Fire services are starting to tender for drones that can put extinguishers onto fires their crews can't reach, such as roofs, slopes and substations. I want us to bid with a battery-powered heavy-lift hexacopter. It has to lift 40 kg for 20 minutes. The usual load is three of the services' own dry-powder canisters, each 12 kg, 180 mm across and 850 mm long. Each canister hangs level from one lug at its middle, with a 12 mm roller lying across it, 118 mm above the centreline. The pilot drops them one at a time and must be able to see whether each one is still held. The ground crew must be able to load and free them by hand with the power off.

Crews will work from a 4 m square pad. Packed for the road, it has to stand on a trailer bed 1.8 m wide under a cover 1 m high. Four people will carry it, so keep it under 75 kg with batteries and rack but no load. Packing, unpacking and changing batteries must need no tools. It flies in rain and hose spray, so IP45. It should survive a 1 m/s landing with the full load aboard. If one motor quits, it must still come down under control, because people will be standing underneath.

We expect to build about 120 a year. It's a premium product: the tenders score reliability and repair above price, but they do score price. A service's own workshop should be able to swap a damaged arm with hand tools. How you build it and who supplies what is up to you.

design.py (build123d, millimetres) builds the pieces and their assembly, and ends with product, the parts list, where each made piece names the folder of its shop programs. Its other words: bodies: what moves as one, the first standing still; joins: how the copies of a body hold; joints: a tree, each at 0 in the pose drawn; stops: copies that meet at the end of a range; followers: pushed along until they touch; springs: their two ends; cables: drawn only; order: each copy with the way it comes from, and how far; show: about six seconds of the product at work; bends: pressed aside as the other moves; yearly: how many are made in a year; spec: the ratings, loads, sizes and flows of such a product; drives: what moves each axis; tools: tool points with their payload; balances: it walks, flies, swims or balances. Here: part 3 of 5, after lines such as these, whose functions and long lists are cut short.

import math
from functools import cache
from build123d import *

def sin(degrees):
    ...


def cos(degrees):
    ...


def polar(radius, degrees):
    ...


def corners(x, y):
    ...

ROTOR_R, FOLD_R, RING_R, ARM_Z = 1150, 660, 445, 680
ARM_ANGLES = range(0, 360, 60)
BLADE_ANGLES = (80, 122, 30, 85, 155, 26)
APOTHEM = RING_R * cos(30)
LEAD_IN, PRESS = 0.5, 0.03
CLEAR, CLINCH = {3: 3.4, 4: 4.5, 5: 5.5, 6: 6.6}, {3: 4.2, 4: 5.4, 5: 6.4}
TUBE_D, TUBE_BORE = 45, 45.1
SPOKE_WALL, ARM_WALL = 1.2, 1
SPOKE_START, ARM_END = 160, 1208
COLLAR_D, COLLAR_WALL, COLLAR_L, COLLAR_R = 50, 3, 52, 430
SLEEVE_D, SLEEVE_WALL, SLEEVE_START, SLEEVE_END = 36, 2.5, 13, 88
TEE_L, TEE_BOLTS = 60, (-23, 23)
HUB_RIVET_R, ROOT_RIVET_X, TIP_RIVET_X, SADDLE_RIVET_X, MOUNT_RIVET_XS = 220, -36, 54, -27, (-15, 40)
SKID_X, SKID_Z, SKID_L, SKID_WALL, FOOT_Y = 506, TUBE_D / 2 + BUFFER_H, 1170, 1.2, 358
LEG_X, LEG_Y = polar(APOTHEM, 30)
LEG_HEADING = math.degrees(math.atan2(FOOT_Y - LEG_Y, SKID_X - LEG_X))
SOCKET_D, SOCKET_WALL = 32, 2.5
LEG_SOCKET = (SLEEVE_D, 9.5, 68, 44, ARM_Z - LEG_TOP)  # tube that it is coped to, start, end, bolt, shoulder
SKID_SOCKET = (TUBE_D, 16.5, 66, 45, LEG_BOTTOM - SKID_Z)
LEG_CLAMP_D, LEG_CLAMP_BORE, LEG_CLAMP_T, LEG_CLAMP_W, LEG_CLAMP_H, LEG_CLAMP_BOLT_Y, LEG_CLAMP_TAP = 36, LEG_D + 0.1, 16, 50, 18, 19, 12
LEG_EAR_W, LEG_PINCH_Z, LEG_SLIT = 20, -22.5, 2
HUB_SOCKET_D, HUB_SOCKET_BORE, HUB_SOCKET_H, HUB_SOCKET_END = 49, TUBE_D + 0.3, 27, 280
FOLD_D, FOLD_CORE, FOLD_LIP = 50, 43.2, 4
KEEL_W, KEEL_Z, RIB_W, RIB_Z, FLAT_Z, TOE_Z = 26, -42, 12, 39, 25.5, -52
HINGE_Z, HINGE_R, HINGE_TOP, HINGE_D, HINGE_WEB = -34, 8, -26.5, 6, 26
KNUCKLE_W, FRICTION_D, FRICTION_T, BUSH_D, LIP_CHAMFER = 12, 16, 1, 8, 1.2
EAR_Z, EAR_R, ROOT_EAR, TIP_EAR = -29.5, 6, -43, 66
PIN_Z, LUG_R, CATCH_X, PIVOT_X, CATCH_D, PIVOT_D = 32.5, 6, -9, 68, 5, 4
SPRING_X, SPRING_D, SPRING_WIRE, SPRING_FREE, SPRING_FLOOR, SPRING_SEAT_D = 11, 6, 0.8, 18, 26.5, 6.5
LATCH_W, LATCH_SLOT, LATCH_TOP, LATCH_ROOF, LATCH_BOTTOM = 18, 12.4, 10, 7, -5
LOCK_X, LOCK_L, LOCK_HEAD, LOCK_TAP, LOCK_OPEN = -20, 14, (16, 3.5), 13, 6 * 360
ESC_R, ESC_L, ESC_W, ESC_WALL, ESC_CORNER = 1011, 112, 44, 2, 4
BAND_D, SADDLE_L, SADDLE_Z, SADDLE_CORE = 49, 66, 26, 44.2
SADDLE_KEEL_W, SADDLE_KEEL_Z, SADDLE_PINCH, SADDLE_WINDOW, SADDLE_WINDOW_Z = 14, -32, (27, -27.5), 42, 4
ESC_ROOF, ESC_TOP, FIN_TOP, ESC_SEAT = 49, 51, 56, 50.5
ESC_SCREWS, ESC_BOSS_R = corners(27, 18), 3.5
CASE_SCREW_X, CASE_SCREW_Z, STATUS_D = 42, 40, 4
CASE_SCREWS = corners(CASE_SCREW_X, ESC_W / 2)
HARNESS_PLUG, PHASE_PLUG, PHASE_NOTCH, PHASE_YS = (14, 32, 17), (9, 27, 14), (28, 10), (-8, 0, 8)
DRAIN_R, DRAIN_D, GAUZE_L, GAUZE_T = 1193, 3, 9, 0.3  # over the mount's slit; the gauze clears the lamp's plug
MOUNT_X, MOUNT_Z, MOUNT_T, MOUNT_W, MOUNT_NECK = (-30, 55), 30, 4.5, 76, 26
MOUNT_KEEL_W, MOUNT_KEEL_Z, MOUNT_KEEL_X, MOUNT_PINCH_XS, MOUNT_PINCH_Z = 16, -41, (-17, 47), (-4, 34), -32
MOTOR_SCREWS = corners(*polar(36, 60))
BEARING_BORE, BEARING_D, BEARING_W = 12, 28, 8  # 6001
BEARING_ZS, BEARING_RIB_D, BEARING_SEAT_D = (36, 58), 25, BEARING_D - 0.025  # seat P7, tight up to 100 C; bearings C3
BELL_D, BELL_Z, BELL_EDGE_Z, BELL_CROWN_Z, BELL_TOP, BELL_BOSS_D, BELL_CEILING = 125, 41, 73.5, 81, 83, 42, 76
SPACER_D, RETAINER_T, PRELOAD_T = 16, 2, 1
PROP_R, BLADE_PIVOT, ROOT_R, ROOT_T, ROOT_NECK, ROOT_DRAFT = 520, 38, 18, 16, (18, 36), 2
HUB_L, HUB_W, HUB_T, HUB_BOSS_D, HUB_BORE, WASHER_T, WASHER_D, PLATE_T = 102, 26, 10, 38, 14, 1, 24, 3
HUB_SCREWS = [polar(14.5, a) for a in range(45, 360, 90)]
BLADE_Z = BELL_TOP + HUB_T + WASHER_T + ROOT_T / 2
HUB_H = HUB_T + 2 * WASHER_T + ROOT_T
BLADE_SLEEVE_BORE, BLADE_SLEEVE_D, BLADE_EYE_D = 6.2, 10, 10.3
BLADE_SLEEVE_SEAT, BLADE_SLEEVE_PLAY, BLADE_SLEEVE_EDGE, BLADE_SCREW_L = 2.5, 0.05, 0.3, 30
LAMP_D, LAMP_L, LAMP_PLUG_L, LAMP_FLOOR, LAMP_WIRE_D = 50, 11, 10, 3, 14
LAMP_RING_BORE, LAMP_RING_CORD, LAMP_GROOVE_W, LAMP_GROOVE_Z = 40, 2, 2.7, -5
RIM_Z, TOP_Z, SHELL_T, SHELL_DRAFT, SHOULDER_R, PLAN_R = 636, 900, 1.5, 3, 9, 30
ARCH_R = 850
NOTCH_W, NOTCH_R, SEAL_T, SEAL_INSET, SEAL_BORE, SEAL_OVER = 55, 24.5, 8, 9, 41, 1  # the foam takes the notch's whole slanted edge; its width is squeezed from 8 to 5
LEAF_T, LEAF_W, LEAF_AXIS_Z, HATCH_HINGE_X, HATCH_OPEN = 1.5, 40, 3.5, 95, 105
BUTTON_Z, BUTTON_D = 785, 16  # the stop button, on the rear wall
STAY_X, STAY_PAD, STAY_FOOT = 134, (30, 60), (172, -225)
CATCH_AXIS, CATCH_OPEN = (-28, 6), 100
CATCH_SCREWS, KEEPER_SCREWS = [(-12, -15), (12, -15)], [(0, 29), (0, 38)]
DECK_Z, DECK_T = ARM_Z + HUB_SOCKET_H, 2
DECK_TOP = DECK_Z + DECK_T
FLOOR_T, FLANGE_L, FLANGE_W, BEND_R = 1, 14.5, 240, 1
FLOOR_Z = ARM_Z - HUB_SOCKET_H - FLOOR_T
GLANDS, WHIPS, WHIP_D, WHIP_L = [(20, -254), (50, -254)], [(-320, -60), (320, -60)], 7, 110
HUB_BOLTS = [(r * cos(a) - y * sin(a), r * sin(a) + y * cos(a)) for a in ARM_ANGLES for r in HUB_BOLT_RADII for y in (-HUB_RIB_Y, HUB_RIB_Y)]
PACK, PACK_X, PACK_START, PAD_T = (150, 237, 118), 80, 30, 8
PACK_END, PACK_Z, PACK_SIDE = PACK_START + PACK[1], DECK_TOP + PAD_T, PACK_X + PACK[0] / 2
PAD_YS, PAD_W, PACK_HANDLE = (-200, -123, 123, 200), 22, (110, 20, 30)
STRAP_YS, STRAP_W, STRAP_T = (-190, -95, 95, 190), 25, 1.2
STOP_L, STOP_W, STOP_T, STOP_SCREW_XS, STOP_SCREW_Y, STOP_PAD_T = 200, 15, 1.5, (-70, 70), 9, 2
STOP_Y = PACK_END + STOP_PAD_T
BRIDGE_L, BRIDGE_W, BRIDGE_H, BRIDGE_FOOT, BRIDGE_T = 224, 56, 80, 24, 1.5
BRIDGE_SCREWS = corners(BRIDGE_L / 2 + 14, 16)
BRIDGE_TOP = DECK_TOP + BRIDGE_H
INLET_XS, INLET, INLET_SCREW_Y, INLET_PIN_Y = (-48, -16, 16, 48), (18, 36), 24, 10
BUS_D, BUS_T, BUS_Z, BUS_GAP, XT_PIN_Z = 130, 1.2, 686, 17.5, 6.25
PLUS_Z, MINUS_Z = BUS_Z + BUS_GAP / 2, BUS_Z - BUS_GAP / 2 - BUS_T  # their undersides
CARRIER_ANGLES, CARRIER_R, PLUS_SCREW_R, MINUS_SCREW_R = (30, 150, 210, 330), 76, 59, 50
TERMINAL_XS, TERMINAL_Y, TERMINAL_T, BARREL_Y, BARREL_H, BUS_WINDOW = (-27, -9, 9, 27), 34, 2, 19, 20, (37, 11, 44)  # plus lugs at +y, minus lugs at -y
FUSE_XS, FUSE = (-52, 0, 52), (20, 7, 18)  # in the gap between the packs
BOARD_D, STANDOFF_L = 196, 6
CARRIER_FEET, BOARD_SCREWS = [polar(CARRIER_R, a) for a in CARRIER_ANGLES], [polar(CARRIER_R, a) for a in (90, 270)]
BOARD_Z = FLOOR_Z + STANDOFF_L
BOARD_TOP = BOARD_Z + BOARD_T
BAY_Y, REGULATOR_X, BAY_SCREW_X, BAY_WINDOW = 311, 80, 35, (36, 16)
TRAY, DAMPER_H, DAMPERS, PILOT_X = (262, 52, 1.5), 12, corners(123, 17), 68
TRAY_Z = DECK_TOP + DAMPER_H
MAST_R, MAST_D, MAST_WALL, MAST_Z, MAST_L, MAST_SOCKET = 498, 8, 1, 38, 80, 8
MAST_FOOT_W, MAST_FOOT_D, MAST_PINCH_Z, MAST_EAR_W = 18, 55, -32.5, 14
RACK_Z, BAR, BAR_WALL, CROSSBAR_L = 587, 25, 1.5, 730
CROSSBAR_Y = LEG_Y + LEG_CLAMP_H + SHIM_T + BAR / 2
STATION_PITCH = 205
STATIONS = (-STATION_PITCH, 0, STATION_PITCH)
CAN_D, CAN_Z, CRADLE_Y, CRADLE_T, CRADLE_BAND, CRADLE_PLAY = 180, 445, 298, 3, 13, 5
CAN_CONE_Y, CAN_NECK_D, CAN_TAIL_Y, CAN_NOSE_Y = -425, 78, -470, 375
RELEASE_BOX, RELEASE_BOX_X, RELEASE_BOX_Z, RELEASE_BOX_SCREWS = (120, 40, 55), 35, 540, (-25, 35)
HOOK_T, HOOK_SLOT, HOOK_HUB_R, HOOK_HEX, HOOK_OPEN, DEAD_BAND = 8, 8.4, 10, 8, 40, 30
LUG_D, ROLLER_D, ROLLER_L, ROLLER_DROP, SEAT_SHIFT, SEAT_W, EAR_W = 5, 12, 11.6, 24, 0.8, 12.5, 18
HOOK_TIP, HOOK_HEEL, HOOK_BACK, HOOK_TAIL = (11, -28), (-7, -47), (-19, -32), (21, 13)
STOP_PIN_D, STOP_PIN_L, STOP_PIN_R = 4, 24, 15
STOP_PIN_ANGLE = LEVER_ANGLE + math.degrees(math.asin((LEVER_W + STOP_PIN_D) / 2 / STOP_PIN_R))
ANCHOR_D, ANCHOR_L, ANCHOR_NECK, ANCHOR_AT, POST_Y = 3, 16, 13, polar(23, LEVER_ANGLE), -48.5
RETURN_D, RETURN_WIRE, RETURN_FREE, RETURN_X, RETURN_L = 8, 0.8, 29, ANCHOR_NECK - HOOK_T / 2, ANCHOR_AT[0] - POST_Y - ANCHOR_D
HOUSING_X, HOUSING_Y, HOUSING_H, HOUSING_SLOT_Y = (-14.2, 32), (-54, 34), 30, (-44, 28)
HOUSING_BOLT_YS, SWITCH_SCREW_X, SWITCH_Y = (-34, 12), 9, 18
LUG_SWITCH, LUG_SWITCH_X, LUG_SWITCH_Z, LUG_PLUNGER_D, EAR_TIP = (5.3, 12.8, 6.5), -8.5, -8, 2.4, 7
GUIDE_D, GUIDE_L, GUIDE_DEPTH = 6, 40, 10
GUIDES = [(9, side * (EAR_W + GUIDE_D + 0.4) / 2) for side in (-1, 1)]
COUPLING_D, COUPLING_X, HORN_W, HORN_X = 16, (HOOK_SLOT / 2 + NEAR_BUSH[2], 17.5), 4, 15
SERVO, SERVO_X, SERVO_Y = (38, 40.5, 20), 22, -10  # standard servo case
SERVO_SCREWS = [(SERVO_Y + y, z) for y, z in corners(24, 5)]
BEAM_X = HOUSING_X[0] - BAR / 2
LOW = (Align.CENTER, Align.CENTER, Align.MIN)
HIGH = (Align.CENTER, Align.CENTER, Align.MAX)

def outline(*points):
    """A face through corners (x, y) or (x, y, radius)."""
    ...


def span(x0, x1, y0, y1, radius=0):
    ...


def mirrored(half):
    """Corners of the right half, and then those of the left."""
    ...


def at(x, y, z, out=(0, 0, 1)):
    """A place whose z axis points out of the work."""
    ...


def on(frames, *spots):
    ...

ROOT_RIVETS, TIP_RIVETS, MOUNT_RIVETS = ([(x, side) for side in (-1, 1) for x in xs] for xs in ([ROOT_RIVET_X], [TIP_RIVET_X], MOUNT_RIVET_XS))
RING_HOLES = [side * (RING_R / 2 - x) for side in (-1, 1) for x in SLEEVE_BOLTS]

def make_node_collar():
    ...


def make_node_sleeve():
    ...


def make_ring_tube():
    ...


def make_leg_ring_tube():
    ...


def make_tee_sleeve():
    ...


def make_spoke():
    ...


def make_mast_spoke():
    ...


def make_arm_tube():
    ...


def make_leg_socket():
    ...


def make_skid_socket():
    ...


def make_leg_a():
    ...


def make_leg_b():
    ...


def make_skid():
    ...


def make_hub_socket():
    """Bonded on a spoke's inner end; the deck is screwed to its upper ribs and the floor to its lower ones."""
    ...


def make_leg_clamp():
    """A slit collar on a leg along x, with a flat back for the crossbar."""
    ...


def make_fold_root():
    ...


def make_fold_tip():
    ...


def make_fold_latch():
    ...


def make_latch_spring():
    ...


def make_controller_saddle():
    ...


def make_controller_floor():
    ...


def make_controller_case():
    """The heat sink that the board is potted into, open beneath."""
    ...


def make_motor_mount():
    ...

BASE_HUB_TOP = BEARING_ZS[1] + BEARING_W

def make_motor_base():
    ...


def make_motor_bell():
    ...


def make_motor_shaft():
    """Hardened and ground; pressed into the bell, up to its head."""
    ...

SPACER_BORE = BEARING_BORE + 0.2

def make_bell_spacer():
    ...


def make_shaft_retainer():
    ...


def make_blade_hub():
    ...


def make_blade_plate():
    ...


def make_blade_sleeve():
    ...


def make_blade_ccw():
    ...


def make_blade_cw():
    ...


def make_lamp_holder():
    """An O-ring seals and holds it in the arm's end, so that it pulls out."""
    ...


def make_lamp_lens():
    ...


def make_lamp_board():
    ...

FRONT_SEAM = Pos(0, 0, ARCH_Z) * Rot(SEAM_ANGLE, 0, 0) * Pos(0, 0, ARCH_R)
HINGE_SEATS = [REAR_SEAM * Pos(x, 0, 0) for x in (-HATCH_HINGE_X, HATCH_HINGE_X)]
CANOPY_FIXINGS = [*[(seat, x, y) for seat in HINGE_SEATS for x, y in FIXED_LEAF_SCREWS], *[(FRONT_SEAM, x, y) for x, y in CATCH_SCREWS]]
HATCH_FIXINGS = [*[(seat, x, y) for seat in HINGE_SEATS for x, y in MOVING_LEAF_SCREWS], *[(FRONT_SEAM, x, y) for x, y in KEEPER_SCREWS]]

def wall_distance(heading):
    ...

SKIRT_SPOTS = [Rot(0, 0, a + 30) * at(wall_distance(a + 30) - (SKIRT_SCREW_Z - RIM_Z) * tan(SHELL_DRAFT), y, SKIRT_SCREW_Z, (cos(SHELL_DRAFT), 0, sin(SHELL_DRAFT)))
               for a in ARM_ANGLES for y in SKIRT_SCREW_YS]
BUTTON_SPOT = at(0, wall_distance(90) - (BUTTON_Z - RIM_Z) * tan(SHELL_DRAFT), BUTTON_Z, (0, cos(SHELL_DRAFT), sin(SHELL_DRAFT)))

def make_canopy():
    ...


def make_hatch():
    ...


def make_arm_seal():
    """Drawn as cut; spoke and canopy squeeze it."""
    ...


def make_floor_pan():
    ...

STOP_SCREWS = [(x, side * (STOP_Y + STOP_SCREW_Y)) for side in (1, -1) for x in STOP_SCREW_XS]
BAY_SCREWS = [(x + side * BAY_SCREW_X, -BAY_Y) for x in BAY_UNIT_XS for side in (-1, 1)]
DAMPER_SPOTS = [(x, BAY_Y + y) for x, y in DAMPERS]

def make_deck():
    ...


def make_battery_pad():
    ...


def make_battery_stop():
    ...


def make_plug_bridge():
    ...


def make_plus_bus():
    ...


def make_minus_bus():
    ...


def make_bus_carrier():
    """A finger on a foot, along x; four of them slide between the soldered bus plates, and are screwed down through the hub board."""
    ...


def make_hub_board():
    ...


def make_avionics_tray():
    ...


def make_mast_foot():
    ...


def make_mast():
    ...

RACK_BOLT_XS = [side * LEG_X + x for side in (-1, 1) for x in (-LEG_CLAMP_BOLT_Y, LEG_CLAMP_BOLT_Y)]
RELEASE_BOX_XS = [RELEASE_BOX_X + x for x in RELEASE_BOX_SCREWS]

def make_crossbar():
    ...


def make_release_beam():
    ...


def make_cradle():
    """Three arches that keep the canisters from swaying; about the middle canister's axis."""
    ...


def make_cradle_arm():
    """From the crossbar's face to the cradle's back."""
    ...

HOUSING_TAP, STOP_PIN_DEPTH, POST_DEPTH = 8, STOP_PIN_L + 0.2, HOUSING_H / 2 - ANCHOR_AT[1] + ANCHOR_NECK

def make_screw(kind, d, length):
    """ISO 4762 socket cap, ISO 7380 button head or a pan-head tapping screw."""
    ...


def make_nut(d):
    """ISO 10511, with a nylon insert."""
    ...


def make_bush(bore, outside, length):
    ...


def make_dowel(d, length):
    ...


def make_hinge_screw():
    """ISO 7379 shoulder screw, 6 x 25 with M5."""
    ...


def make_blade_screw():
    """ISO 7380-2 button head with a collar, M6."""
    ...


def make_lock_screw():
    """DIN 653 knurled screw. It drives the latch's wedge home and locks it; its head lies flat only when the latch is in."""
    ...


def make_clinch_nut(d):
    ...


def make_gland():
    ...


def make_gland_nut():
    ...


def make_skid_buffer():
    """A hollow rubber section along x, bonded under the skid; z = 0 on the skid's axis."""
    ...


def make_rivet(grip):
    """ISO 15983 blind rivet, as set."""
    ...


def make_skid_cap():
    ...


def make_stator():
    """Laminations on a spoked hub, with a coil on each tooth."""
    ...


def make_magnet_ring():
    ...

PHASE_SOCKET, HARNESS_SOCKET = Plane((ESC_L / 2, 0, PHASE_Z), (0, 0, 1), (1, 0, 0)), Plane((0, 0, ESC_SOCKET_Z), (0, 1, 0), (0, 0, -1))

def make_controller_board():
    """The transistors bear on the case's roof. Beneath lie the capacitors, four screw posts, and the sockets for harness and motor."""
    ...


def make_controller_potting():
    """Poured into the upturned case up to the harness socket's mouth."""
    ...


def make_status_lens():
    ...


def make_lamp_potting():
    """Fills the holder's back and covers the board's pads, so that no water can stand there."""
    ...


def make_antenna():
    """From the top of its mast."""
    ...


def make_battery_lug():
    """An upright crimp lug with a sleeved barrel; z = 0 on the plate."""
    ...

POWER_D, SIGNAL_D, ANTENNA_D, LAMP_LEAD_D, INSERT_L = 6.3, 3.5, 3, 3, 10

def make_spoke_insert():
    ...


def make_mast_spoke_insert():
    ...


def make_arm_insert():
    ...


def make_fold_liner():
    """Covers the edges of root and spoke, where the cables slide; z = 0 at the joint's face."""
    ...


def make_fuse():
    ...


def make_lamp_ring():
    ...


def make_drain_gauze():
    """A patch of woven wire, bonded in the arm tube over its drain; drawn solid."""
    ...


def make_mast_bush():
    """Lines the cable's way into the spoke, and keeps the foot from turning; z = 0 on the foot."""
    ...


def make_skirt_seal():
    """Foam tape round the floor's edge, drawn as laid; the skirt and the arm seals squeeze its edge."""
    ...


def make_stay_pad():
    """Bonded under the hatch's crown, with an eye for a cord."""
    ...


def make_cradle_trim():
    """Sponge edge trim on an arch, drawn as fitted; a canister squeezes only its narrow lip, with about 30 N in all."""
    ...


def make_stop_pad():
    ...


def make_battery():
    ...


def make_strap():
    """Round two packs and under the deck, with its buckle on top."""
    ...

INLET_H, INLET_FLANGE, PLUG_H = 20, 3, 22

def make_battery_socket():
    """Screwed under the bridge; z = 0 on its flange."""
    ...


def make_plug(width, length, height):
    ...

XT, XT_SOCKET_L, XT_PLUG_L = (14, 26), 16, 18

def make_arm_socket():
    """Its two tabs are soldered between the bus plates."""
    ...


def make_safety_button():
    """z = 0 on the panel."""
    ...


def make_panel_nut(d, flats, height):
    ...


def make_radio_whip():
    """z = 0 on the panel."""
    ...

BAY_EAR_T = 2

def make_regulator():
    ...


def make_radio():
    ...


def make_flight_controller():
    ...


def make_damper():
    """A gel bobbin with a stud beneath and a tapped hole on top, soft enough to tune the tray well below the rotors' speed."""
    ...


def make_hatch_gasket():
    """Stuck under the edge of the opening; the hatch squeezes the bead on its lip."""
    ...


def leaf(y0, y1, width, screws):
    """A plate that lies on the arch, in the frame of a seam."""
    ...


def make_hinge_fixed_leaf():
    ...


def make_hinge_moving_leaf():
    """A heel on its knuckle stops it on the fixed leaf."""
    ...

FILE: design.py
@cache
def make_catch_base():
    y, z = CATCH_AXIS
    with BuildPart() as p:
        add(leaf(y - 5, -4, 31, CATCH_SCREWS))
        with BuildSketch(Plane.YZ.offset(8.2), Plane.YZ.offset(-10)):
            add(outline((y - 4, LEAF_T), (y + 8, LEAF_T), (y + 3, z + 3.5, 3), (y - 4, z + 3.5, 3)))
        extrude(amount=1.8)
        with Locations((0, y, z)):
            Cylinder(1.5, 20, rotation=(0, 90, 0))
    return p.part


KEEPER_POST, KEEPER_NOSE = (14, 19), 0.4
LOOP_WIRE, LOOP_W, LOOP_Y, LOOP_Z, LOOP_DRAW, LOOP_END = 1.8, 36, 1, 5.5, 0.2, (4, -20)


@cache
def make_catch_lever():
    y, z = CATCH_AXIS
    heel = polar(6, 180 + math.degrees(math.asin((z - LEAF_T) / 6)) - CATCH_OPEN)
    with BuildPart() as p:
        with BuildSketch(Plane.YZ):
            add(outline((y + heel[0], z + heel[1]), (y - 3, z - 2.5), (6, z - 3), (6, z + 1), (0, z + heel[1], 6)))
            with Locations((y, z)):
                Circle(3.1 / 2, mode=Mode.SUBTRACT)
        extrude(amount=8, both=True)
        add(make_catch_loop(), mode=Mode.SUBTRACT)
    return p.part


@cache
def make_catch_loop():
    """Spring wire, whose bent ends are fast in the lever. Its bar bends 0.6 (90 N, 730 MPa) to snap over the keeper's nose, and goes on pulling with 30 N.
    The hatch can only rise by moving the keeper away from the lever, against the loop."""
    bar_y = KEEPER_POST[1] + LOOP_WIRE / 2 - LOOP_DRAW
    with BuildPart() as p:
        with BuildLine(Plane.XY.offset(LOOP_Z)) as path:
            FilletPolyline(*mirrored([LOOP_END, (LOOP_END[0], LOOP_Y), (LOOP_W / 2, LOOP_Y), (LOOP_W / 2, bar_y)]), radius=4)
        with BuildSketch(Plane.XZ.offset(-LOOP_END[1])), Locations((LOOP_END[0], LOOP_Z)):
            Circle(LOOP_WIRE / 2)
        sweep(path=path.wire())
    return p.part


@cache
def make_catch_keeper():
    """A ramp draws the loop out, into the undercut beneath the nose."""
    front, back = KEEPER_POST
    ledge = LOOP_Z - LOOP_WIRE / 2
    with BuildPart() as p:
        add(leaf(front, 43, 14, KEEPER_SCREWS))
        with BuildSketch(Plane.YZ):
            add(outline((front, LEAF_T), (back + 4, LEAF_T), (back + 4, ledge), (back, ledge), (back, LOOP_Z), (back + KEEPER_NOSE, LOOP_Z + 2), (back - 2, LOOP_Z + 6), (front, LOOP_Z + 6, 1)))
        extrude(amount=5, both=True)
    return p.part


SERVO_EAR_T = 2.5


@cache
def make_servo_case():
    with BuildPart() as p:
        with BuildSketch(Plane.YZ.offset(SERVO_X)), Locations((SERVO_Y, 0)):
            RectangleRounded(*SERVO[1:], 3.5)
        extrude(amount=SERVO[0])
        with BuildSketch(Plane.YZ.offset(HOUSING_X[1])):
            with Locations((SERVO_Y, 0)):
                RectangleRounded(55, 18, 2)
            with Locations(*SERVO_SCREWS):
                Circle(CLEAR[3] / 2, mode=Mode.SUBTRACT)
        extrude(amount=SERVO_EAR_T)
        with Locations(at(SERVO_X, 0, 0, (-1, 0, 0))):
            Hole(3, 6)
    return p.part


@cache
def make_servo_output():
    """The spline with its horn."""
    with BuildPart() as p:
        with BuildSketch(Plane.YZ.offset(HORN_X)):
            Rectangle(14, HORN_W)
        extrude(amount=3.5)
        with BuildSketch(Plane.YZ.offset(HORN_X + 3)):
            Circle(2.95)
        extrude(amount=SERVO_X + 6 - HORN_X - 3)
    return p.part


PLUNGER_D, PLUNGER_L, PLUNGER_TRAVEL = 2.4, 7, 1


@cache
def make_hook_switch():
    """z = 0 on the housing."""
    with BuildPart() as p:
        with BuildSketch():
            SlotOverall(2 * SWITCH_SCREW_X + 7, 7)
            with GridLocations(2 * SWITCH_SCREW_X, 0, 2, 1):
                Circle(CLEAR[3] / 2, mode=Mode.SUBTRACT)
        extrude(amount=2)
        Box(8, 16, 9, align=LOW)
        Cylinder(PLUNGER_D / 2 + 0.05, PLUNGER_L, align=LOW, mode=Mode.SUBTRACT)
    return p.part


@cache
def make_switch_plunger():
    """From its tip; the shut hook's tail holds it in."""
    with BuildPart() as p:
        Cylinder(PLUNGER_D / 2, PLUNGER_L, align=LOW)
    return p.part

@cache
def make_lug_switch():
    """Bedded in silicone, and drawn with its plunger held in by the lug; z = 0 on the groove's roof."""
    with BuildPart() as p:
        Box(*LUG_SWITCH, align=HIGH)
        Cylinder(LUG_PLUNGER_D / 2, ROLLER_DROP - EAR_TIP + LUG_SWITCH_Z, align=HIGH)
    return p.part


@cache
def make_release_controller():
    """Its back lies on y = 0."""
    with BuildPart() as p:
        with BuildSketch(Plane.XZ):
            add(span(-RELEASE_BOX[0] / 2, RELEASE_BOX[0] / 2, RELEASE_BOX_Z, RELEASE_BOX_Z + RELEASE_BOX[2], 5))
        extrude(amount=RELEASE_BOX[1])
        with Locations(*[at(x, -RELEASE_BOX[1], RELEASE_BOX_Z + 22, (0, -1, 0)) for x in (-35, 0, 35)]):
            Cylinder(8, 6, align=LOW)
        with Locations(*[at(x, -RELEASE_BOX[1], RELEASE_BOX_Z + RELEASE_BOX[2] / 2 + z, (0, -1, 0)) for x, z in corners(RELEASE_BOX[0] / 2 - 7, RELEASE_BOX[2] / 2 - 7)]):
            Cylinder(2.8, 2, align=LOW)  # the lid's screws
        with Locations(*[at(x, 0, RACK_Z, (0, 1, 0)) for x in RELEASE_BOX_SCREWS]):
            Hole(4 / 2, 12)
    return p.part


@cache
def make_canister():
    """A sealed dry-powder extinguisher; only its outside is drawn."""
    r = CAN_D / 2
    with BuildPart() as p:
        with BuildSketch():
            add(outline((0, CAN_CONE_Y), (CAN_NECK_D / 2, CAN_CONE_Y), (r, -CRADLE_Y - 14, 60), (r, CAN_NOSE_Y, 70), (0, CAN_NOSE_Y)))
        revolve(axis=Axis.Y)
    return p.part


@cache
def make_canister_tail():
    """The black end fitting with its three fins."""
    with BuildPart() as p:
        with BuildSketch(Plane.XZ.offset(-CAN_CONE_Y)):
            Circle(CAN_NECK_D / 2 + 3)
        extrude(amount=20)
        with BuildSketch(Plane.XZ.offset(20 - CAN_CONE_Y)):
            RectangleRounded(CAN_NECK_D + 2, CAN_NECK_D - 8, 18)
        extrude(amount=CAN_CONE_Y - 20 - CAN_TAIL_Y)
        with Locations(*[at(x, CAN_TAIL_Y, z, (0, -1, 0)) for x, z in corners(28, 22)]):
            Cylinder(3.5, 2.5, align=LOW)
        with BuildSketch(*[Plane((0, 0, 0), x_dir=(cos(a), 0, sin(a)), z_dir=(-sin(a), 0, cos(a))) for a in (30, 150, 270)]):
            add(outline((20, CAN_CONE_Y - 14), (70, CAN_CONE_Y - 10, 4), (78, CAN_CONE_Y + 80), (20, CAN_CONE_Y + 80)))
        extrude(amount=2, both=True)
        add(make_canister(), mode=Mode.SUBTRACT)
    return p.part


LUG_Z = RACK_Z - ROLLER_DROP - CAN_Z


@cache
def make_canister_lug():
    """A band round the canister with two ears that carry the roller for the hook; their points lead them between the guide pins."""
    with BuildPart() as p:
        with BuildSketch(Plane.YZ.offset(6), Plane.YZ.offset(-10)):
            add(outline(*mirrored([(EAR_W / 2, CAN_D / 2 - 2), (EAR_W / 2, LUG_Z - 4, 5), (3, LUG_Z + EAR_TIP, 2)])))
        extrude(amount=4)
        Cylinder(CAN_D / 2 + 1.5, 30, rotation=(90, 0, 0))
        Cylinder(CAN_D / 2, 30, rotation=(90, 0, 0), mode=Mode.SUBTRACT)
        with Locations((0, 0, LUG_Z)):
            Cylinder(LUG_D / 2 - 0.02, 20, rotation=(0, 90, 0), mode=Mode.SUBTRACT)
    return p.part


@cache
def make_lead_plug():
    with BuildPart() as p:
        with BuildSketch():
            RectangleRounded(9, 6, 2)
        with BuildSketch(Plane.XY.offset(8)):
            RectangleRounded(16, 9, 2)
        loft()
        extrude(p.faces().sort_by(Axis.Z)[-1], 16)
    return p.part


# ---------------------------------------------------------------- where the copies stand

HERE, FLIP, HALF_TURN = Location(), Rot(180, 0, 0), Rot(0, 0, 180)
UP, DOWN, LEFT, RIGHT, FRONT, REAR = (0, 0, 1), (0, 0, -1), (-1, 0, 0), (1, 0, 0), (0, -1, 0), (0, 1, 0)
ARMS = [Rot(0, 0, a) * Pos(0, 0, ARM_Z) for a in ARM_ANGLES]
MAST_ARMS, PLAIN_ARMS = (1, 2), (0, 3, 4, 5)
SIDES = [arm * Rot(0, 0, 30) * Pos(APOTHEM, 0, 0) * Rot(0, 0, 90) for arm in ARMS]
LEG_SIDES = [SIDES[k] for k in (0, 2, 3, 5)]
QUARTERS = corners(1, 1)
FOLDS, CONTROLLERS, MOTORS = (on(ARMS, Pos(r, 0, 0)) for r in (FOLD_R, ESC_R, ROTOR_R))
ROTORS = [motor * Rot(0, 0, b - a) for motor, a, b in zip(MOTORS, ARM_ANGLES, BLADE_ANGLES)]
BLADES = on(ROTORS, Pos(BLADE_PIVOT, 0, BLADE_Z), HALF_TURN * Pos(BLADE_PIVOT, 0, BLADE_Z))
LAMPS = on(ARMS, at(ARM_END, 0, 0, RIGHT))
MASTS = [ARMS[k] * Pos(MAST_R, 0, 0) for k in MAST_ARMS]
RELEASES = [Pos(x, 0, RACK_Z) for x in STATIONS]
CANISTERS = [Pos(x, 0, CAN_Z) for x in STATIONS]
CRADLES = on([HERE, HALF_TURN], Location(Plane((0, CRADLE_T - CRADLE_Y, CAN_Z), RIGHT, FRONT)))
SOCKETS = on(LEG_SIDES, Location(Plane((0, 0, 0), DOWN, RIGHT)))
FEET = [Location(Plane((x * SKID_X, y * FOOT_Y, SKID_Z), UP, (0, y, 0))) for x, y in QUARTERS]
LEG_CLAMPS = [Location(Plane((x * LEG_X, y * LEG_Y, RACK_Z), DOWN, (0, y, 0))) for x, y in QUARTERS]
BUS_SOCKETS = on(ARMS, Location(Plane((BUS_D / 2, 0, BUS_Z - ARM_Z), REAR, RIGHT)))
INLETS = [Pos(x, 0, BRIDGE_TOP - BRIDGE_T) for x in INLET_XS]
TERMINALS = [*[Pos(x, TERMINAL_Y, PLUS_Z + BUS_T) for x in TERMINAL_XS], *[Pos(x, -TERMINAL_Y, MINUS_Z + BUS_T) * HALF_TURN for x in TERMINAL_XS]]
PACKS = corners(PACK_X, PACK_START + PACK[1] / 2)
STOP_SEATS = on([HERE, HALF_TURN], Pos(0, STOP_Y, DECK_TOP))
RING_SPOTS = [*on(SIDES, *[Pos(x, 0, 0) for x in RING_HOLES]), *on(LEG_SIDES, *[Pos(x, 0, 0) for x in TEE_BOLTS])]
LEG_SPOTS = [*on(SOCKETS, Pos(LEG_SOCKET[3], 0, 0)), *on(FEET, Pos(SKID_SOCKET[3], 0, 0))]
# Each canister's two loose leads as they hang: root, plug, heading
LEADS = [[((8, CAN_TAIL_Y, -10), (x, CAN_TAIL_Y - 30, z), (lean, 0, -1)), ((CAN_NECK_D / 2 + 1, CAN_CONE_Y - 10, 14), (side_x, CAN_CONE_Y - 10, side_z), (0.2, 0, -1))]
         for x, z, lean, side_x, side_z in ((10, -125, -0.3, 54, -40), (-12, -118, -0.8, 63, -36), (70, -76, -0.4, 66, -10))]


def insert_seat(k):
    return ARMS[k] * Location(Plane((SPOKE_START + INSERT_L / 2, 0, 0), REAR, RIGHT))


def under_roof(seat, x, y):
    return seat * at(x, y, math.sqrt((ARCH_R - SHELL_T) ** 2 - (abs(y) + 3) ** 2) - ARCH_R, DOWN)


PLACES = {
    "Node collar": on(ARMS, Pos(COLLAR_R, 0, 0)),
    "Node sleeve": on(on(ARMS, Pos(RING_R, 0, 0)), Rot(0, 0, 120), FLIP * Rot(0, 0, 120)),
    "Ring tube": [SIDES[1], SIDES[4]],
    "Leg ring tube": LEG_SIDES,
    "Tee sleeve": LEG_SIDES,
    "Leg socket": SOCKETS,
    "Ring bolt": on(RING_SPOTS, Pos(0, 0, SLEEVE_D / 2)),
    "Ring nut": on(RING_SPOTS, at(0, 0, -SLEEVE_D / 2, DOWN)),
    "Spoke": [ARMS[k] for k in PLAIN_ARMS],
    "Mast spoke": [ARMS[k] for k in MAST_ARMS],
    "Arm seal": [arm * Location(Plane((wall_distance(a) - SEAL_INSET, 0, 0), REAR, RIGHT)) for arm, a in zip(ARMS, ARM_ANGLES)],
    "Spoke insert": [insert_seat(k) for k in PLAIN_ARMS],
    "Mast spoke insert": [insert_seat(k) for k in MAST_ARMS],
    "Hub socket": ARMS,
    "Hub rivet": on(ARMS, at(HUB_RIVET_R, -HUB_SOCKET_D / 2, 0, FRONT)),
    "Hub screw": [*[at(*c, FLOOR_Z, DOWN) for c in HUB_BOLTS], *[Pos(*c, DECK_TOP) for c in HUB_BOLTS]],
    "Leg A": on([HERE, HALF_TURN], Pos(LEG_X, LEG_Y, 0) * Rot(0, 0, LEG_HEADING)),
    "Leg B": on([HERE, HALF_TURN], Pos(-LEG_X, LEG_Y, 0) * Rot(0, 0, 180 - LEG_HEADING)),
    "Skid": [Pos(x, 0, SKID_Z) * Rot(0, 0, 90) for x in (SKID_X, -SKID_X)],
    "Skid socket": FEET,
    "Skid cap": [at(x * SKID_X, y * SKID_L / 2, SKID_Z, (0, y, 0)) for x, y in QUARTERS],
    "Skid buffer": [Pos(x * SKID_X, y * FOOT_Y, SKID_Z) * Rot(0, 0, 90) for x, y in QUARTERS],
    "Leg bolt": on(LEG_SPOTS, Pos(0, 0, SOCKET_D / 2)),
    "Leg nut": on(LEG_SPOTS, at(0, 0, -SOCKET_D / 2, DOWN)),

    "Fold root": FOLDS,
    "Fold tip": FOLDS,
    "Root pinch screw": on(FOLDS, at(ROOT_EAR, -KEEL_W / 2, EAR_Z, FRONT)),
    "Tip pinch screw": on(FOLDS, at(TIP_EAR, -KEEL_W / 2, EAR_Z, FRONT)),
    "Root rivet": on(FOLDS, *[at(x, side * FOLD_D / 2, 0, (0, side, 0)) for x, side in ROOT_RIVETS]),
    "Tip rivet": on(FOLDS, *[at(x, side * FOLD_D / 2, 0, (0, side, 0)) for x, side in TIP_RIVETS]),
    "Hinge bush": on(FOLDS, at(0, KNUCKLE_W / 2, HINGE_Z, FRONT)),
    "Friction washer": on(FOLDS, *[at(0, side * KNUCKLE_W / 2, HINGE_Z, (0, side, 0)) for side in (-1, 1)]),
    "Hinge screw": on(FOLDS, at(0, -KEEL_W / 2, HINGE_Z, FRONT)),
    "Hinge nut": on(FOLDS, at(0, KEEL_W / 2, HINGE_Z, REAR)),
    "Catch pin": on(FOLDS, at(CATCH_X, LATCH_W / 2 + 1, PIN_Z, FRONT)),
    "Latch pin": on(FOLDS, at(PIVOT_X, LATCH_W / 2 + 1, PIN_Z, FRONT)),
    "Fold latch": on(FOLDS, Pos(PIVOT_X, 0, PIN_Z)),
    "Latch spring": on(FOLDS, Pos(PIVOT_X + SPRING_X, 0, SPRING_FLOOR)),
    "Lock screw": on(FOLDS, Pos(PIVOT_X + LOCK_X, 0, PIN_Z + LATCH_TOP)),
    "Fold liner": on(FOLDS, at(0, 0, 0, LEFT)),
    "Arm insert": on(FOLDS, Location(Plane((INSERT_L / 2 + 0.5, 0, 0), REAR, RIGHT))),
    "Arm tube": ARMS,
    "Drain gauze": on(ARMS, Pos(DRAIN_R, 0, 0)),
    "Controller saddle": CONTROLLERS,
    "Saddle screw": on(CONTROLLERS, *[at(side * SADDLE_PINCH[0], -SADDLE_KEEL_W / 2, SADDLE_PINCH[1], FRONT) for side in (-1, 1)]),
    "Saddle rivet": on(CONTROLLERS, at(SADDLE_RIVET_X, -BAND_D / 2, 0, FRONT)),
    "Controller floor": on(CONTROLLERS, Pos(0, 0, SADDLE_Z)),
    "Controller case": CONTROLLERS,
    "Controller board": CONTROLLERS,
    "Case screw": on(CONTROLLERS, *[at(x, y, CASE_SCREW_Z, (0, y, 0)) for x, y in CASE_SCREWS]),
    "Status lens": on(CONTROLLERS, at(-ESC_L / 2, 0, CASE_SCREW_Z, LEFT)),
    "Controller potting": CONTROLLERS,
    "Controller plug": on(CONTROLLERS, Location(HARNESS_SOCKET)),
    "Phase plug": on(CONTROLLERS, Location(PHASE_SOCKET)),
    "Controller screw": on(CONTROLLERS, *[Pos(*c, ESC_SEAT) for c in ESC_SCREWS]),
    "Motor mount": MOTORS,
    "Mount screw": on(MOTORS, *[at(x, -MOUNT_KEEL_W / 2, MOUNT_PINCH_Z, FRONT) for x in MOUNT_PINCH_XS]),
    "Mount rivet": on(MOTORS, *[at(x, side * BAND_D / 2, 0, (0, side, 0)) for x, side in MOUNT_RIVETS]),
    "Motor base": MOTORS,
    "Motor screw": on(MOTORS, *[at(*c, MOUNT_Z - MOUNT_T, DOWN) for c in MOTOR_SCREWS]),
    "Stator": MOTORS,
    "Bearing outer ring": on(MOTORS, *[Pos(0, 0, z) for z in BEARING_ZS]),
    "Bearing inner ring": on(ROTORS, *[Pos(0, 0, z) for z in BEARING_ZS]),
    "Preload spring": on(ROTORS, Pos(0, 0, BASE_HUB_TOP)),
    "Bell spacer": on(ROTORS, Pos(0, 0, BASE_HUB_TOP + PRELOAD_T)),
    "Motor bell": ROTORS,
    "Magnet ring": ROTORS,
    "Motor shaft": ROTORS,
    "Shaft retainer": on(ROTORS, at(0, 0, BEARING_ZS[0], DOWN)),
    "Retainer screw": on(ROTORS, at(0, 0, BEARING_ZS[0] - RETAINER_T, DOWN)),
    "Blade hub": on(ROTORS, Pos(0, 0, BELL_TOP)),
    "Blade plate": on(ROTORS, Pos(0, 0, BELL_TOP + HUB_H)),
    "Propeller screw": on(ROTORS, *[Pos(*c, BELL_TOP + HUB_H + PLATE_T) for c in HUB_SCREWS]),
    "Blade CW": [b for k, b in enumerate(BLADES) if k // 2 % 2 == 0],
    "Blade CCW": [b for k, b in enumerate(BLADES) if k // 2 % 2],
    "Blade sleeve": on(BLADES, Pos(0, 0, -ROOT_T / 2 - WASHER_T - BLADE_SLEEVE_SEAT)),
    "Lower blade washer": on(BLADES, Pos(0, 0, -ROOT_T / 2 - WASHER_T)),
    "Upper blade washer": on(BLADES, Pos(0, 0, ROOT_T / 2)),
    "Blade screw": on(BLADES, Pos(0, 0, ROOT_T / 2 + WASHER_T + PLATE_T)),
    "Lamp holder": LAMPS,
    "Lamp ring": on(LAMPS, Pos(0, 0, LAMP_GROOVE_Z)),
    "Lamp board": on(LAMPS, Pos(0, 0, LAMP_FLOOR)),
    "Lamp potting": LAMPS,
    "Lamp lens": on(LAMPS, HALF_TURN * Pos(0, 0, LAMP_FLOOR)),

    "Floor pan": [HERE],
    "Clinch nut": on(SKIRT_SPOTS, at(0, 0, -SHELL_T * cos(SHELL_DRAFT) - FLOOR_T, DOWN)),
    "Skirt seal": [HERE],
    "Standoff": [Pos(*c, FLOOR_Z) for c in (*CARRIER_FEET, *BOARD_SCREWS)],
    "Hub board": [Pos(0, 0, BOARD_Z)],
    "Board screw": [Pos(*c, BOARD_TOP) for c in BOARD_SCREWS],
    "Gland": [at(*c, FLOOR_Z, DOWN) for c in GLANDS],
    "Gland nut": [Pos(*c, FLOOR_Z + FLOOR_T) for c in GLANDS],
    "Radio whip": [at(*c, FLOOR_Z, DOWN) for c in WHIPS],
    "Whip nut": [Pos(*c, FLOOR_Z + FLOOR_T) for c in WHIPS],
    "Bus carrier": [Rot(0, 0, a) for a in CARRIER_ANGLES],
    "Plus bus": [Pos(0, 0, PLUS_Z)],
    "Minus bus": [Pos(0, 0, MINUS_Z)],
    "Terminal nut": on(TERMINALS, at(0, 0, -BUS_T, DOWN)),
    "Battery lug": TERMINALS,
    "Terminal screw": on(TERMINALS, Pos(0, 0, TERMINAL_T)),
    "Fuse": [Pos(x, 0, PLUS_Z + BUS_T) for x in FUSE_XS],
    "Bus screw": [*[Pos(*polar(PLUS_SCREW_R, a), PLUS_Z + BUS_T) for a in CARRIER_ANGLES], *[at(*polar(MINUS_SCREW_R, a), MINUS_Z, DOWN) for a in CARRIER_ANGLES]],
    "Carrier screw": [Pos(*c, PLUS_Z) for c in CARRIER_FEET],
    "Arm socket": BUS_SOCKETS,
    "Arm plug": on(BUS_SOCKETS, Pos(0, 0, XT_SOCKET_L)),
    "Deck": [Pos(0, 0, DECK_Z)],
    "Battery stop": STOP_SEATS,
    "Stop pad": STOP_SEATS,
    "Plug bridge": [Pos(0, 0, DECK_TOP)],
    "Bridge nut": [at(*c, DECK_Z, DOWN) for c in BRIDGE_SCREWS],
    "Bridge screw": [Pos(*c, DECK_TOP + BRIDGE_T) for c in BRIDGE_SCREWS],
    "Deck screw": [Pos(*c, DECK_TOP + STOP_T) for c in STOP_SCREWS],
    "Deck nut": [at(*c, DECK_Z, DOWN) for c in STOP_SCREWS],
    "Battery socket": INLETS,
    "Socket screw": on(INLETS, *[Pos(0, side * INLET_SCREW_Y, BRIDGE_T) for side in (-1, 1)]),
    "Battery plug": on(INLETS, Pos(0, 0, 6)),
    "Safety button": [BUTTON_SPOT],
    "Button nut": [BUTTON_SPOT * at(0, 0, -SHELL_T * cos(SHELL_DRAFT), DOWN)],
    "Battery pad": [Pos(0, y, DECK_TOP) for y in PAD_YS],
    "Battery": [Pos(*c, PACK_Z) for c in PACKS],
    "Battery strap": [Pos(0, y, 0) for y in STRAP_YS],
    "Regulator": [Pos(x, -BAY_Y, DECK_TOP) for x in (-REGULATOR_X, REGULATOR_X)],
    "Radio": [Pos(0, -BAY_Y, DECK_TOP)],
    "Bay nut": [at(*c, DECK_Z, DOWN) for c in BAY_SCREWS],
    "Bay screw": [Pos(*c, DECK_TOP + BAY_EAR_T) for c in BAY_SCREWS],
    "Damper": [Pos(*c, DECK_TOP) for c in DAMPER_SPOTS],
    "Damper nut": [at(*c, DECK_Z, DOWN) for c in DAMPER_SPOTS],
    "Avionics tray": [Pos(0, BAY_Y, TRAY_Z)],
    "Tray screw": [Pos(*c, TRAY_Z + TRAY[2]) for c in DAMPER_SPOTS],
    "Flight controller": [Pos(x, BAY_Y, TRAY_Z + TRAY[2]) for x in (-PILOT_X, PILOT_X)],
    "Mast foot": MASTS,
    "Mast screw": on(MASTS, at(0, -MAST_EAR_W / 2, MAST_PINCH_Z, FRONT)),
    "Mast nut": on(MASTS, at(0, MAST_EAR_W / 2, MAST_PINCH_Z, REAR)),
    "Mast bush": on(MASTS, at(0, MAST_FOOT_D / 2, 0, REAR)),
    "Mast": on(MASTS, Pos(0, 0, MAST_Z)),
    "Antenna": on(MASTS, Pos(0, 0, MAST_Z + MAST_L)),

    "Canopy": [HERE],
    "Canopy screw": SKIRT_SPOTS,
    "Hatch gasket": [HERE],
    "Hatch": [HERE],
    "Stay pad": [Pos(side * STAY_X, 0, 0) for side in (-1, 1)],
    "Hinge fixed leaf": HINGE_SEATS,
    "Hinge moving leaf": HINGE_SEATS,
    "Catch base": [FRONT_SEAM],
    "Catch lever": [FRONT_SEAM],
    "Catch loop": [FRONT_SEAM],
    "Catch keeper": [FRONT_SEAM],
    "Fitting screw": [seat * Pos(x, y, LEAF_T) for seat, x, y in CANOPY_FIXINGS],
    "Fitting nut": [under_roof(*spot) for spot in CANOPY_FIXINGS],
    "Hatch screw": [seat * Pos(x, y, LEAF_T) for seat, x, y in HATCH_FIXINGS],
    "Hatch nut": [under_roof(*spot) for spot in HATCH_FIXINGS],

    "Crossbar": on([HERE, HALF_TURN], Pos(0, -CROSSBAR_Y, RACK_Z)),
    "Release beam": on(RELEASES, Pos(BEAM_X, 0, 0) * Rot(0, 0, 90)),
    "Cradle": CRADLES,
    "Cradle trim": on(CRADLES, *[Pos(x, 0, 0) for x in STATIONS]),
    "Cradle arm": on([HERE, HALF_TURN], *[Location(Plane(((side * STATION_PITCH + CRADLE_T) / 2, -CROSSBAR_Y - BAR / 2, RACK_Z), FRONT, LEFT)) for side in (-1, 1)]),
    "Leg clamp": LEG_CLAMPS,
    "Leg clamp screw": on(LEG_CLAMPS, at(0, -LEG_EAR_W / 2, LEG_PINCH_Z, FRONT)),
    "Rack shim": [at(x, y * (LEG_Y + LEG_CLAMP_H), RACK_Z, (0, y, 0)) for y in (-1, 1) for x in RACK_BOLT_XS],
    "Rack bolt": [at(x, y * (CROSSBAR_Y - BAR / 2 + BAR_WALL), RACK_Z, (0, y, 0)) for y in (-1, 1) for x in RACK_BOLT_XS],
    "Release controller": [Pos(RELEASE_BOX_X, -CROSSBAR_Y - BAR / 2, 0)],
    "Release controller screw": [at(x, BAR_WALL - BAR / 2 - CROSSBAR_Y, RACK_Z, REAR) for x in RELEASE_BOX_XS],
    "Release housing": RELEASES,
    "Housing screw": on(RELEASES, *[at(HOUSING_X[0] - BAR_WALL, y, 0, LEFT) for y in HOUSING_BOLT_YS]),
    "Guide pin": on(RELEASES, *[at(x, y, GUIDE_DEPTH - HOUSING_H / 2, DOWN) for x, y in GUIDES]),
    "Stop pin": on(RELEASES, at(HOUSING_X[0] + STOP_PIN_DEPTH, *polar(STOP_PIN_R, STOP_PIN_ANGLE), LEFT)),
    "Near bush": on(RELEASES, at(HOOK_SLOT / 2, 0, 0, RIGHT)),
    "Far bush": on(RELEASES, at(-HOOK_SLOT / 2, 0, 0, LEFT)),
    "Release hook": RELEASES,
    "Hook shaft": RELEASES,
    "Hook anchor": on(RELEASES, at(-HOOK_T / 2, *ANCHOR_AT, RIGHT)),
    "Housing anchor": on(RELEASES, Pos(RETURN_X, POST_Y, ANCHOR_AT[1] - ANCHOR_NECK)),
    "Return spring": on(RELEASES, at(RETURN_X, POST_Y + ANCHOR_D / 2, ANCHOR_AT[1], REAR)),
    "Servo case": RELEASES,
    "Servo output": RELEASES,
    "Servo screw": on(RELEASES, *[at(HOUSING_X[1] + SERVO_EAR_T, y, z, RIGHT) for y, z in SERVO_SCREWS]),
    "Hook switch": on(RELEASES, Pos(0, SWITCH_Y, HOUSING_H / 2)),
    "Switch plunger": on(RELEASES, Pos(0, SWITCH_Y, HOOK_TAIL[1])),
    "Lug switch": on(RELEASES, Pos(LUG_SWITCH_X, 0, LUG_SWITCH_Z)),
    "Switch screw": on(RELEASES, *[Pos(side * SWITCH_SCREW_X, SWITCH_Y, HOUSING_H / 2 + 2) for side in (-1, 1)]),
    "Canister": CANISTERS,
    "Canister tail": CANISTERS,
    "Canister lug": CANISTERS,
    "Lug pin": on(CANISTERS, at(10, 0, LUG_Z, LEFT)),
    "Lug roller": on(CANISTERS, at(ROLLER_L / 2, 0, LUG_Z, LEFT)),
    "Lead plug": [canister * at(*end, way) for canister, leads in zip(CANISTERS, LEADS) for _, end, way in leads],
}

if __name__ == "__main__":
    assembly = Compound(children=[
        *[place * make_node_collar() for place in PLACES["Node collar"]],  # Node collar
        *[place * make_node_sleeve() for place in PLACES["Node sleeve"]],  # Node sleeve
        *[place * make_ring_tube() for place in PLACES["Ring tube"]],  # Ring tube
        *[place * make_leg_ring_tube() for place in PLACES["Leg ring tube"]],  # Leg ring tube
        *[place * make_tee_sleeve() for place in PLACES["Tee sleeve"]],  # Tee sleeve
        *[place * make_leg_socket() for place in PLACES["Leg socket"]],  # Leg socket
        *[place * make_screw("ISO7380", 4, 45) for place in PLACES["Ring bolt"]],  # Ring bolt
        *[place * make_nut(4) for place in PLACES["Ring nut"]],  # Ring nut
        *[place * make_spoke() for place in PLACES["Spoke"]],  # Spoke
        *[place * make_mast_spoke() for place in PLACES["Mast spoke"]],  # Mast spoke
        *[place * make_arm_seal() for place in PLACES["Arm seal"]],  # Arm seal
        *[place * make_spoke_insert() for place in PLACES["Spoke insert"]],  # Spoke insert
        *[place * make_mast_spoke_insert() for place in PLACES["Mast spoke insert"]],  # Mast spoke insert
        *[place * make_hub_socket() for place in PLACES["Hub socket"]],  # Hub socket
        *[place * make_rivet((HUB_SOCKET_D - TUBE_D) / 2 + SPOKE_WALL) for place in PLACES["Hub rivet"]],  # Hub rivet
        *[place * make_screw("ISO7380", 5, 8) for place in PLACES["Hub screw"]],  # Hub screw
        *[place * make_leg_a() for place in PLACES["Leg A"]],  # Leg A
        *[place * make_leg_b() for place in PLACES["Leg B"]],  # Leg B
        *[place * make_skid() for place in PLACES["Skid"]],  # Skid
        *[place * make_skid_socket() for place in PLACES["Skid socket"]],  # Skid socket
        *[place * make_skid_cap() for place in PLACES["Skid cap"]],  # Skid cap
        *[place * make_skid_buffer() for place in PLACES["Skid buffer"]],  # Skid buffer
        *[place * make_screw("ISO7380", 5, 40) for place in PLACES["Leg bolt"]],  # Leg bolt
        *[place * make_nut(5) for place in PLACES["Leg nut"]],  # Leg nut
        *[place * make_fold_root() for place in PLACES["Fold root"]],  # Fold root
        *[place * make_fold_tip() for place in PLACES["Fold tip"]],  # Fold tip
        *[place * make_screw("ISO4762", 5, 25) for place in PLACES["Root pinch screw"]],  # Root pinch screw
        *[place * make_screw("ISO4762", 5, 25) for place in PLACES["Tip pinch screw"]],  # Tip pinch screw
        *[place * make_rivet((FOLD_D - TUBE_D) / 2 + SPOKE_WALL) for place in PLACES["Root rivet"]],  # Root rivet
        *[place * make_rivet((FOLD_D - TUBE_D) / 2 + ARM_WALL) for place in PLACES["Tip rivet"]],  # Tip rivet
        *[place * make_bush(HINGE_D + 0.02, BUSH_D + PRESS, KNUCKLE_W) for place in PLACES["Hinge bush"]],  # Hinge bush
        *[place * make_bush(HINGE_D + 0.2, FRICTION_D, FRICTION_T) for place in PLACES["Friction washer"]],  # Friction washer
        *[place * make_hinge_screw() for place in PLACES["Hinge screw"]],  # Hinge screw
        *[place * make_nut(5) for place in PLACES["Hinge nut"]],  # Hinge nut
        *[place * make_dowel(CATCH_D, LATCH_W + 2) for place in PLACES["Catch pin"]],  # Catch pin
        *[place * make_dowel(PIVOT_D, LATCH_W + 2) for place in PLACES["Latch pin"]],  # Latch pin
        *[place * make_fold_latch() for place in PLACES["Fold latch"]],  # Fold latch
        *[place * make_latch_spring() for place in PLACES["Latch spring"]],  # Latch spring
        *[place * make_lock_screw() for place in PLACES["Lock screw"]],  # Lock screw
        *[place * make_fold_liner() for place in PLACES["Fold liner"]],  # Fold liner
        *[place * make_arm_insert() for place in PLACES["Arm insert"]],  # Arm insert
        *[place * make_arm_tube() for place in PLACES["Arm tube"]],  # Arm tube
        *[place * make_drain_gauze() for place in PLACES["Drain gauze"]],  # Drain gauze
        *[place * make_controller_saddle() for place in PLACES["Controller saddle"]],  # Controller saddle
        *[place * make_screw("ISO4762", 4, 14) for place in PLACES["Saddle screw"]],  # Saddle screw
        *[place * make_rivet((BAND_D - TUBE_D) / 2 + ARM_WALL) for place in PLACES["Saddle rivet"]],  # Saddle rivet
        *[place * make_controller_floor() for place in PLACES["Controller floor"]],  # Controller floor
        *[place * make_controller_case() for place in PLACES["Controller case"]],  # Controller case
        *[place * make_controller_board() for place in PLACES["Controller board"]],  # Controller board
        *[place * make_screw("ISO7380", 3, 6) for place in PLACES["Case screw"]],  # Case screw
        *[place * make_status_lens() for place in PLACES["Status lens"]],  # Status lens
        *[place * make_controller_potting() for place in PLACES["Controller potting"]],  # Controller potting

        *[place * make_plug(*HARNESS_PLUG) for place in PLACES["Controller plug"]],  # Controller plug
        *[place * make_plug(*PHASE_PLUG) for place in PLACES["Phase plug"]],  # Phase plug
        *[place * make_screw("ISO4762", 3, 30) for place in PLACES["Controller screw"]],  # Controller screw
        *[place * make_motor_mount() for place in PLACES["Motor mount"]],  # Motor mount
        *[place * make_screw("ISO4762", 5, 16) for place in PLACES["Mount screw"]],  # Mount screw
        *[place * make_rivet((BAND_D - TUBE_D) / 2 + ARM_WALL) for place in PLACES["Mount rivet"]],  # Mount rivet
        *[place * make_motor_base() for place in PLACES["Motor base"]],  # Motor base
        *[place * make_screw("ISO4762", 5, 12) for place in PLACES["Motor screw"]],  # Motor screw
        *[place * make_stator() for place in PLACES["Stator"]],  # Stator
        *[place * make_bush(17.7, BEARING_D, BEARING_W) for place in PLACES["Bearing outer ring"]],  # Bearing outer ring
        *[place * make_bush(BEARING_BORE, 17.1, BEARING_W) for place in PLACES["Bearing inner ring"]],  # Bearing inner ring
        *[place * make_bush(SPACER_BORE, SPACER_D + 0.8, PRELOAD_T) for place in PLACES["Preload spring"]],  # Preload spring
        *[place * make_bell_spacer() for place in PLACES["Bell spacer"]],  # Bell spacer
        *[place * make_motor_bell() for place in PLACES["Motor bell"]],  # Motor bell
        *[place * make_magnet_ring() for place in PLACES["Magnet ring"]],  # Magnet ring
        *[place * make_motor_shaft() for place in PLACES["Motor shaft"]],  # Motor shaft
        *[place * make_shaft_retainer() for place in PLACES["Shaft retainer"]],  # Shaft retainer
        *[place * make_screw("ISO7380", 5, 12) for place in PLACES["Retainer screw"]],  # Retainer screw
        *[place * make_blade_hub() for place in PLACES["Blade hub"]],  # Blade hub
        *[place * make_blade_plate() for place in PLACES["Blade plate"]],  # Blade plate
        *[place * make_screw("ISO7380", 4, 40) for place in PLACES["Propeller screw"]],  # Propeller screw
        *[place * make_blade_cw() for place in PLACES["Blade CW"]],  # Blade CW
        *[place * make_blade_ccw() for place in PLACES["Blade CCW"]],  # Blade CCW
        *[place * make_blade_sleeve() for place in PLACES["Blade sleeve"]],  # Blade sleeve
        *[place * make_bush(BLADE_SLEEVE_D + 0.2, WASHER_D, WASHER_T) for place in PLACES["Lower blade washer"]],  # Lower blade washer
        *[place * make_bush(BLADE_SLEEVE_D + 0.2, WASHER_D, WASHER_T) for place in PLACES["Upper blade washer"]],  # Upper blade washer
        *[place * make_blade_screw() for place in PLACES["Blade screw"]],  # Blade screw
        *[place * make_lamp_holder() for place in PLACES["Lamp holder"]],  # Lamp holder
        *[place * make_lamp_ring() for place in PLACES["Lamp ring"]],  # Lamp ring
        *[place * make_lamp_board() for place in PLACES["Lamp board"]],  # Lamp board
        *[place * make_lamp_potting() for place in PLACES["Lamp potting"]],  # Lamp potting
        *[place * make_lamp_lens() for place in PLACES["Lamp lens"]],  # Lamp lens
        *[place * make_floor_pan() for place in PLACES["Floor pan"]],  # Floor pan
        *[place * make_clinch_nut(3) for place in PLACES["Clinch nut"]],  # Clinch nut
        *[place * make_skirt_seal() for place in PLACES["Skirt seal"]],  # Skirt seal
        *[place * make_bush(3, CLINCH[3], STANDOFF_L) for place in PLACES["Standoff"]],  # Standoff
        *[place * make_hub_board() for place in PLACES["Hub board"]],  # Hub board
        *[place * make_screw("ISO7380", 3, 6) for place in PLACES["Board screw"]],  # Board screw
        *[place * make_gland() for place in PLACES["Gland"]],  # Gland
        *[place * make_gland_nut() for place in PLACES["Gland nut"]],  # Gland nut
        *[place * make_radio_whip() for place in PLACES["Radio whip"]],  # Radio whip
        *[place * make_panel_nut(WHIP_D, 10, 2) for place in PLACES["Whip nut"]],  # Whip nut
        *[place * make_bus_carrier() for place in PLACES["Bus carrier"]],  # Bus carrier
        *[place * make_plus_bus() for place in PLACES["Plus bus"]],  # Plus bus
        *[place * make_minus_bus() for place in PLACES["Minus bus"]],  # Minus bus
        *[place * make_clinch_nut(5) for place in PLACES["Terminal nut"]],  # Terminal nut
        *[place * make_battery_lug() for place in PLACES["Battery lug"]],  # Battery lug
        *[place * make_screw("ISO4762", 5, 8) for place in PLACES["Terminal screw"]],  # Terminal screw
        *[place * make_fuse() for place in PLACES["Fuse"]],  # Fuse
        *[place * make_screw("TAPPING", 2.9, 9.5) for place in PLACES["Bus screw"]],  # Bus screw
        *[place * make_screw("ISO4762", 3, 40) for place in PLACES["Carrier screw"]],  # Carrier screw
        *[place * make_arm_socket() for place in PLACES["Arm socket"]],  # Arm socket
        *[place * make_plug(*XT, XT_PLUG_L) for place in PLACES["Arm plug"]],  # Arm plug
        *[place * make_deck() for place in PLACES["Deck"]],  # Deck
        *[place * make_battery_stop() for place in PLACES["Battery stop"]],  # Battery stop
        *[place * make_stop_pad() for place in PLACES["Stop pad"]],  # Stop pad
        *[place * make_plug_bridge() for place in PLACES["Plug bridge"]],  # Plug bridge
        *[place * make_clinch_nut(4) for place in PLACES["Bridge nut"]],  # Bridge nut
        *[place * make_screw("ISO7380", 4, 8) for place in PLACES["Bridge screw"]],  # Bridge screw
        *[place * make_screw("ISO7380", 4, 10) for place in PLACES["Deck screw"]],  # Deck screw
        *[place * make_nut(4) for place in PLACES["Deck nut"]],  # Deck nut
        *[place * make_battery_socket() for place in PLACES["Battery socket"]],  # Battery socket
        *[place * make_screw("ISO7380", 3, 6) for place in PLACES["Socket screw"]],  # Socket screw
        *[place * make_plug(*INLET, PLUG_H) for place in PLACES["Battery plug"]],  # Battery plug
        *[place * make_safety_button() for place in PLACES["Safety button"]],  # Safety button
        *[place * make_panel_nut(BUTTON_D, 21, 4) for place in PLACES["Button nut"]],  # Button nut
        *[place * make_battery_pad() for place in PLACES["Battery pad"]],  # Battery pad
        *[place * make_battery() for place in PLACES["Battery"]],  # Battery
        *[place * make_strap() for place in PLACES["Battery strap"]],  # Battery strap
        *[place * make_regulator() for place in PLACES["Regulator"]],  # Regulator
        *[place * make_radio() for place in PLACES["Radio"]],  # Radio
        *[place * make_clinch_nut(3) for place in PLACES["Bay nut"]],  # Bay nut
        *[place * make_screw("ISO7380", 3, 6) for place in PLACES["Bay screw"]],  # Bay screw
        *[place * make_damper() for place in PLACES["Damper"]],  # Damper
        *[place * make_nut(3) for place in PLACES["Damper nut"]],  # Damper nut
        *[place * make_avionics_tray() for place in PLACES["Avionics tray"]],  # Avionics tray
        *[place * make_screw("ISO7380", 3, 6) for place in PLACES["Tray screw"]],  # Tray screw
        *[place * make_flight_controller() for place in PLACES["Flight controller"]],  # Flight controller
        *[place * make_mast_foot() for place in PLACES["Mast foot"]],  # Mast foot
        *[place * make_screw("ISO4762", 4, 20) for place in PLACES["Mast screw"]],  # Mast screw
        *[place * make_nut(4) for place in PLACES["Mast nut"]],  # Mast nut
        *[place * make_mast_bush() for place in PLACES["Mast bush"]],  # Mast bush
        *[place * make_mast() for place in PLACES["Mast"]],  # Mast
        *[place * make_antenna() for place in PLACES["Antenna"]],  # Antenna
        *[place * make_canopy() for place in PLACES["Canopy"]],  # Canopy
        *[place * make_screw("ISO7380", 3, 6) for place in PLACES["Canopy screw"]],  # Canopy screw
        *[place * make_hatch_gasket() for place in PLACES["Hatch gasket"]],  # Hatch gasket
        *[place * make_hatch() for place in PLACES["Hatch"]],  # Hatch
        *[place * make_stay_pad() for place in PLACES["Stay pad"]],  # Stay pad
        *[place * make_hinge_fixed_leaf() for place in PLACES["Hinge fixed leaf"]],  # Hinge fixed leaf
        *[place * make_hinge_moving_leaf() for place in PLACES["Hinge moving leaf"]],  # Hinge moving leaf
        *[place * make_catch_base() for place in PLACES["Catch base"]],  # Catch base
        *[place * make_catch_lever() for place in PLACES["Catch lever"]],  # Catch lever
        *[place * make_catch_loop() for place in PLACES["Catch loop"]],  # Catch loop
        *[place * make_catch_keeper() for place in PLACES["Catch keeper"]],  # Catch keeper
        *[place * make_screw("ISO7380", 3, 10) for place in PLACES["Fitting screw"]],  # Fitting screw
        *[place * make_nut(3) for place in PLACES["Fitting nut"]],  # Fitting nut
        *[place * make_screw("ISO7380", 3, 10) for place in PLACES["Hatch screw"]],  # Hatch screw
        *[place * make_nut(3) for place in PLACES["Hatch nut"]],  # Hatch nut
        *[place * make_crossbar() for place in PLACES["Crossbar"]],  # Crossbar
        *[place * make_release_beam() for place in PLACES["Release beam"]],  # Release beam
        *[place * make_cradle() for place in PLACES["Cradle"]],  # Cradle
        *[place * make_cradle_trim() for place in PLACES["Cradle trim"]],  # Cradle trim
        *[place * make_cradle_arm() for place in PLACES["Cradle arm"]],  # Cradle arm
        *[place * make_leg_clamp() for place in PLACES["Leg clamp"]],  # Leg clamp
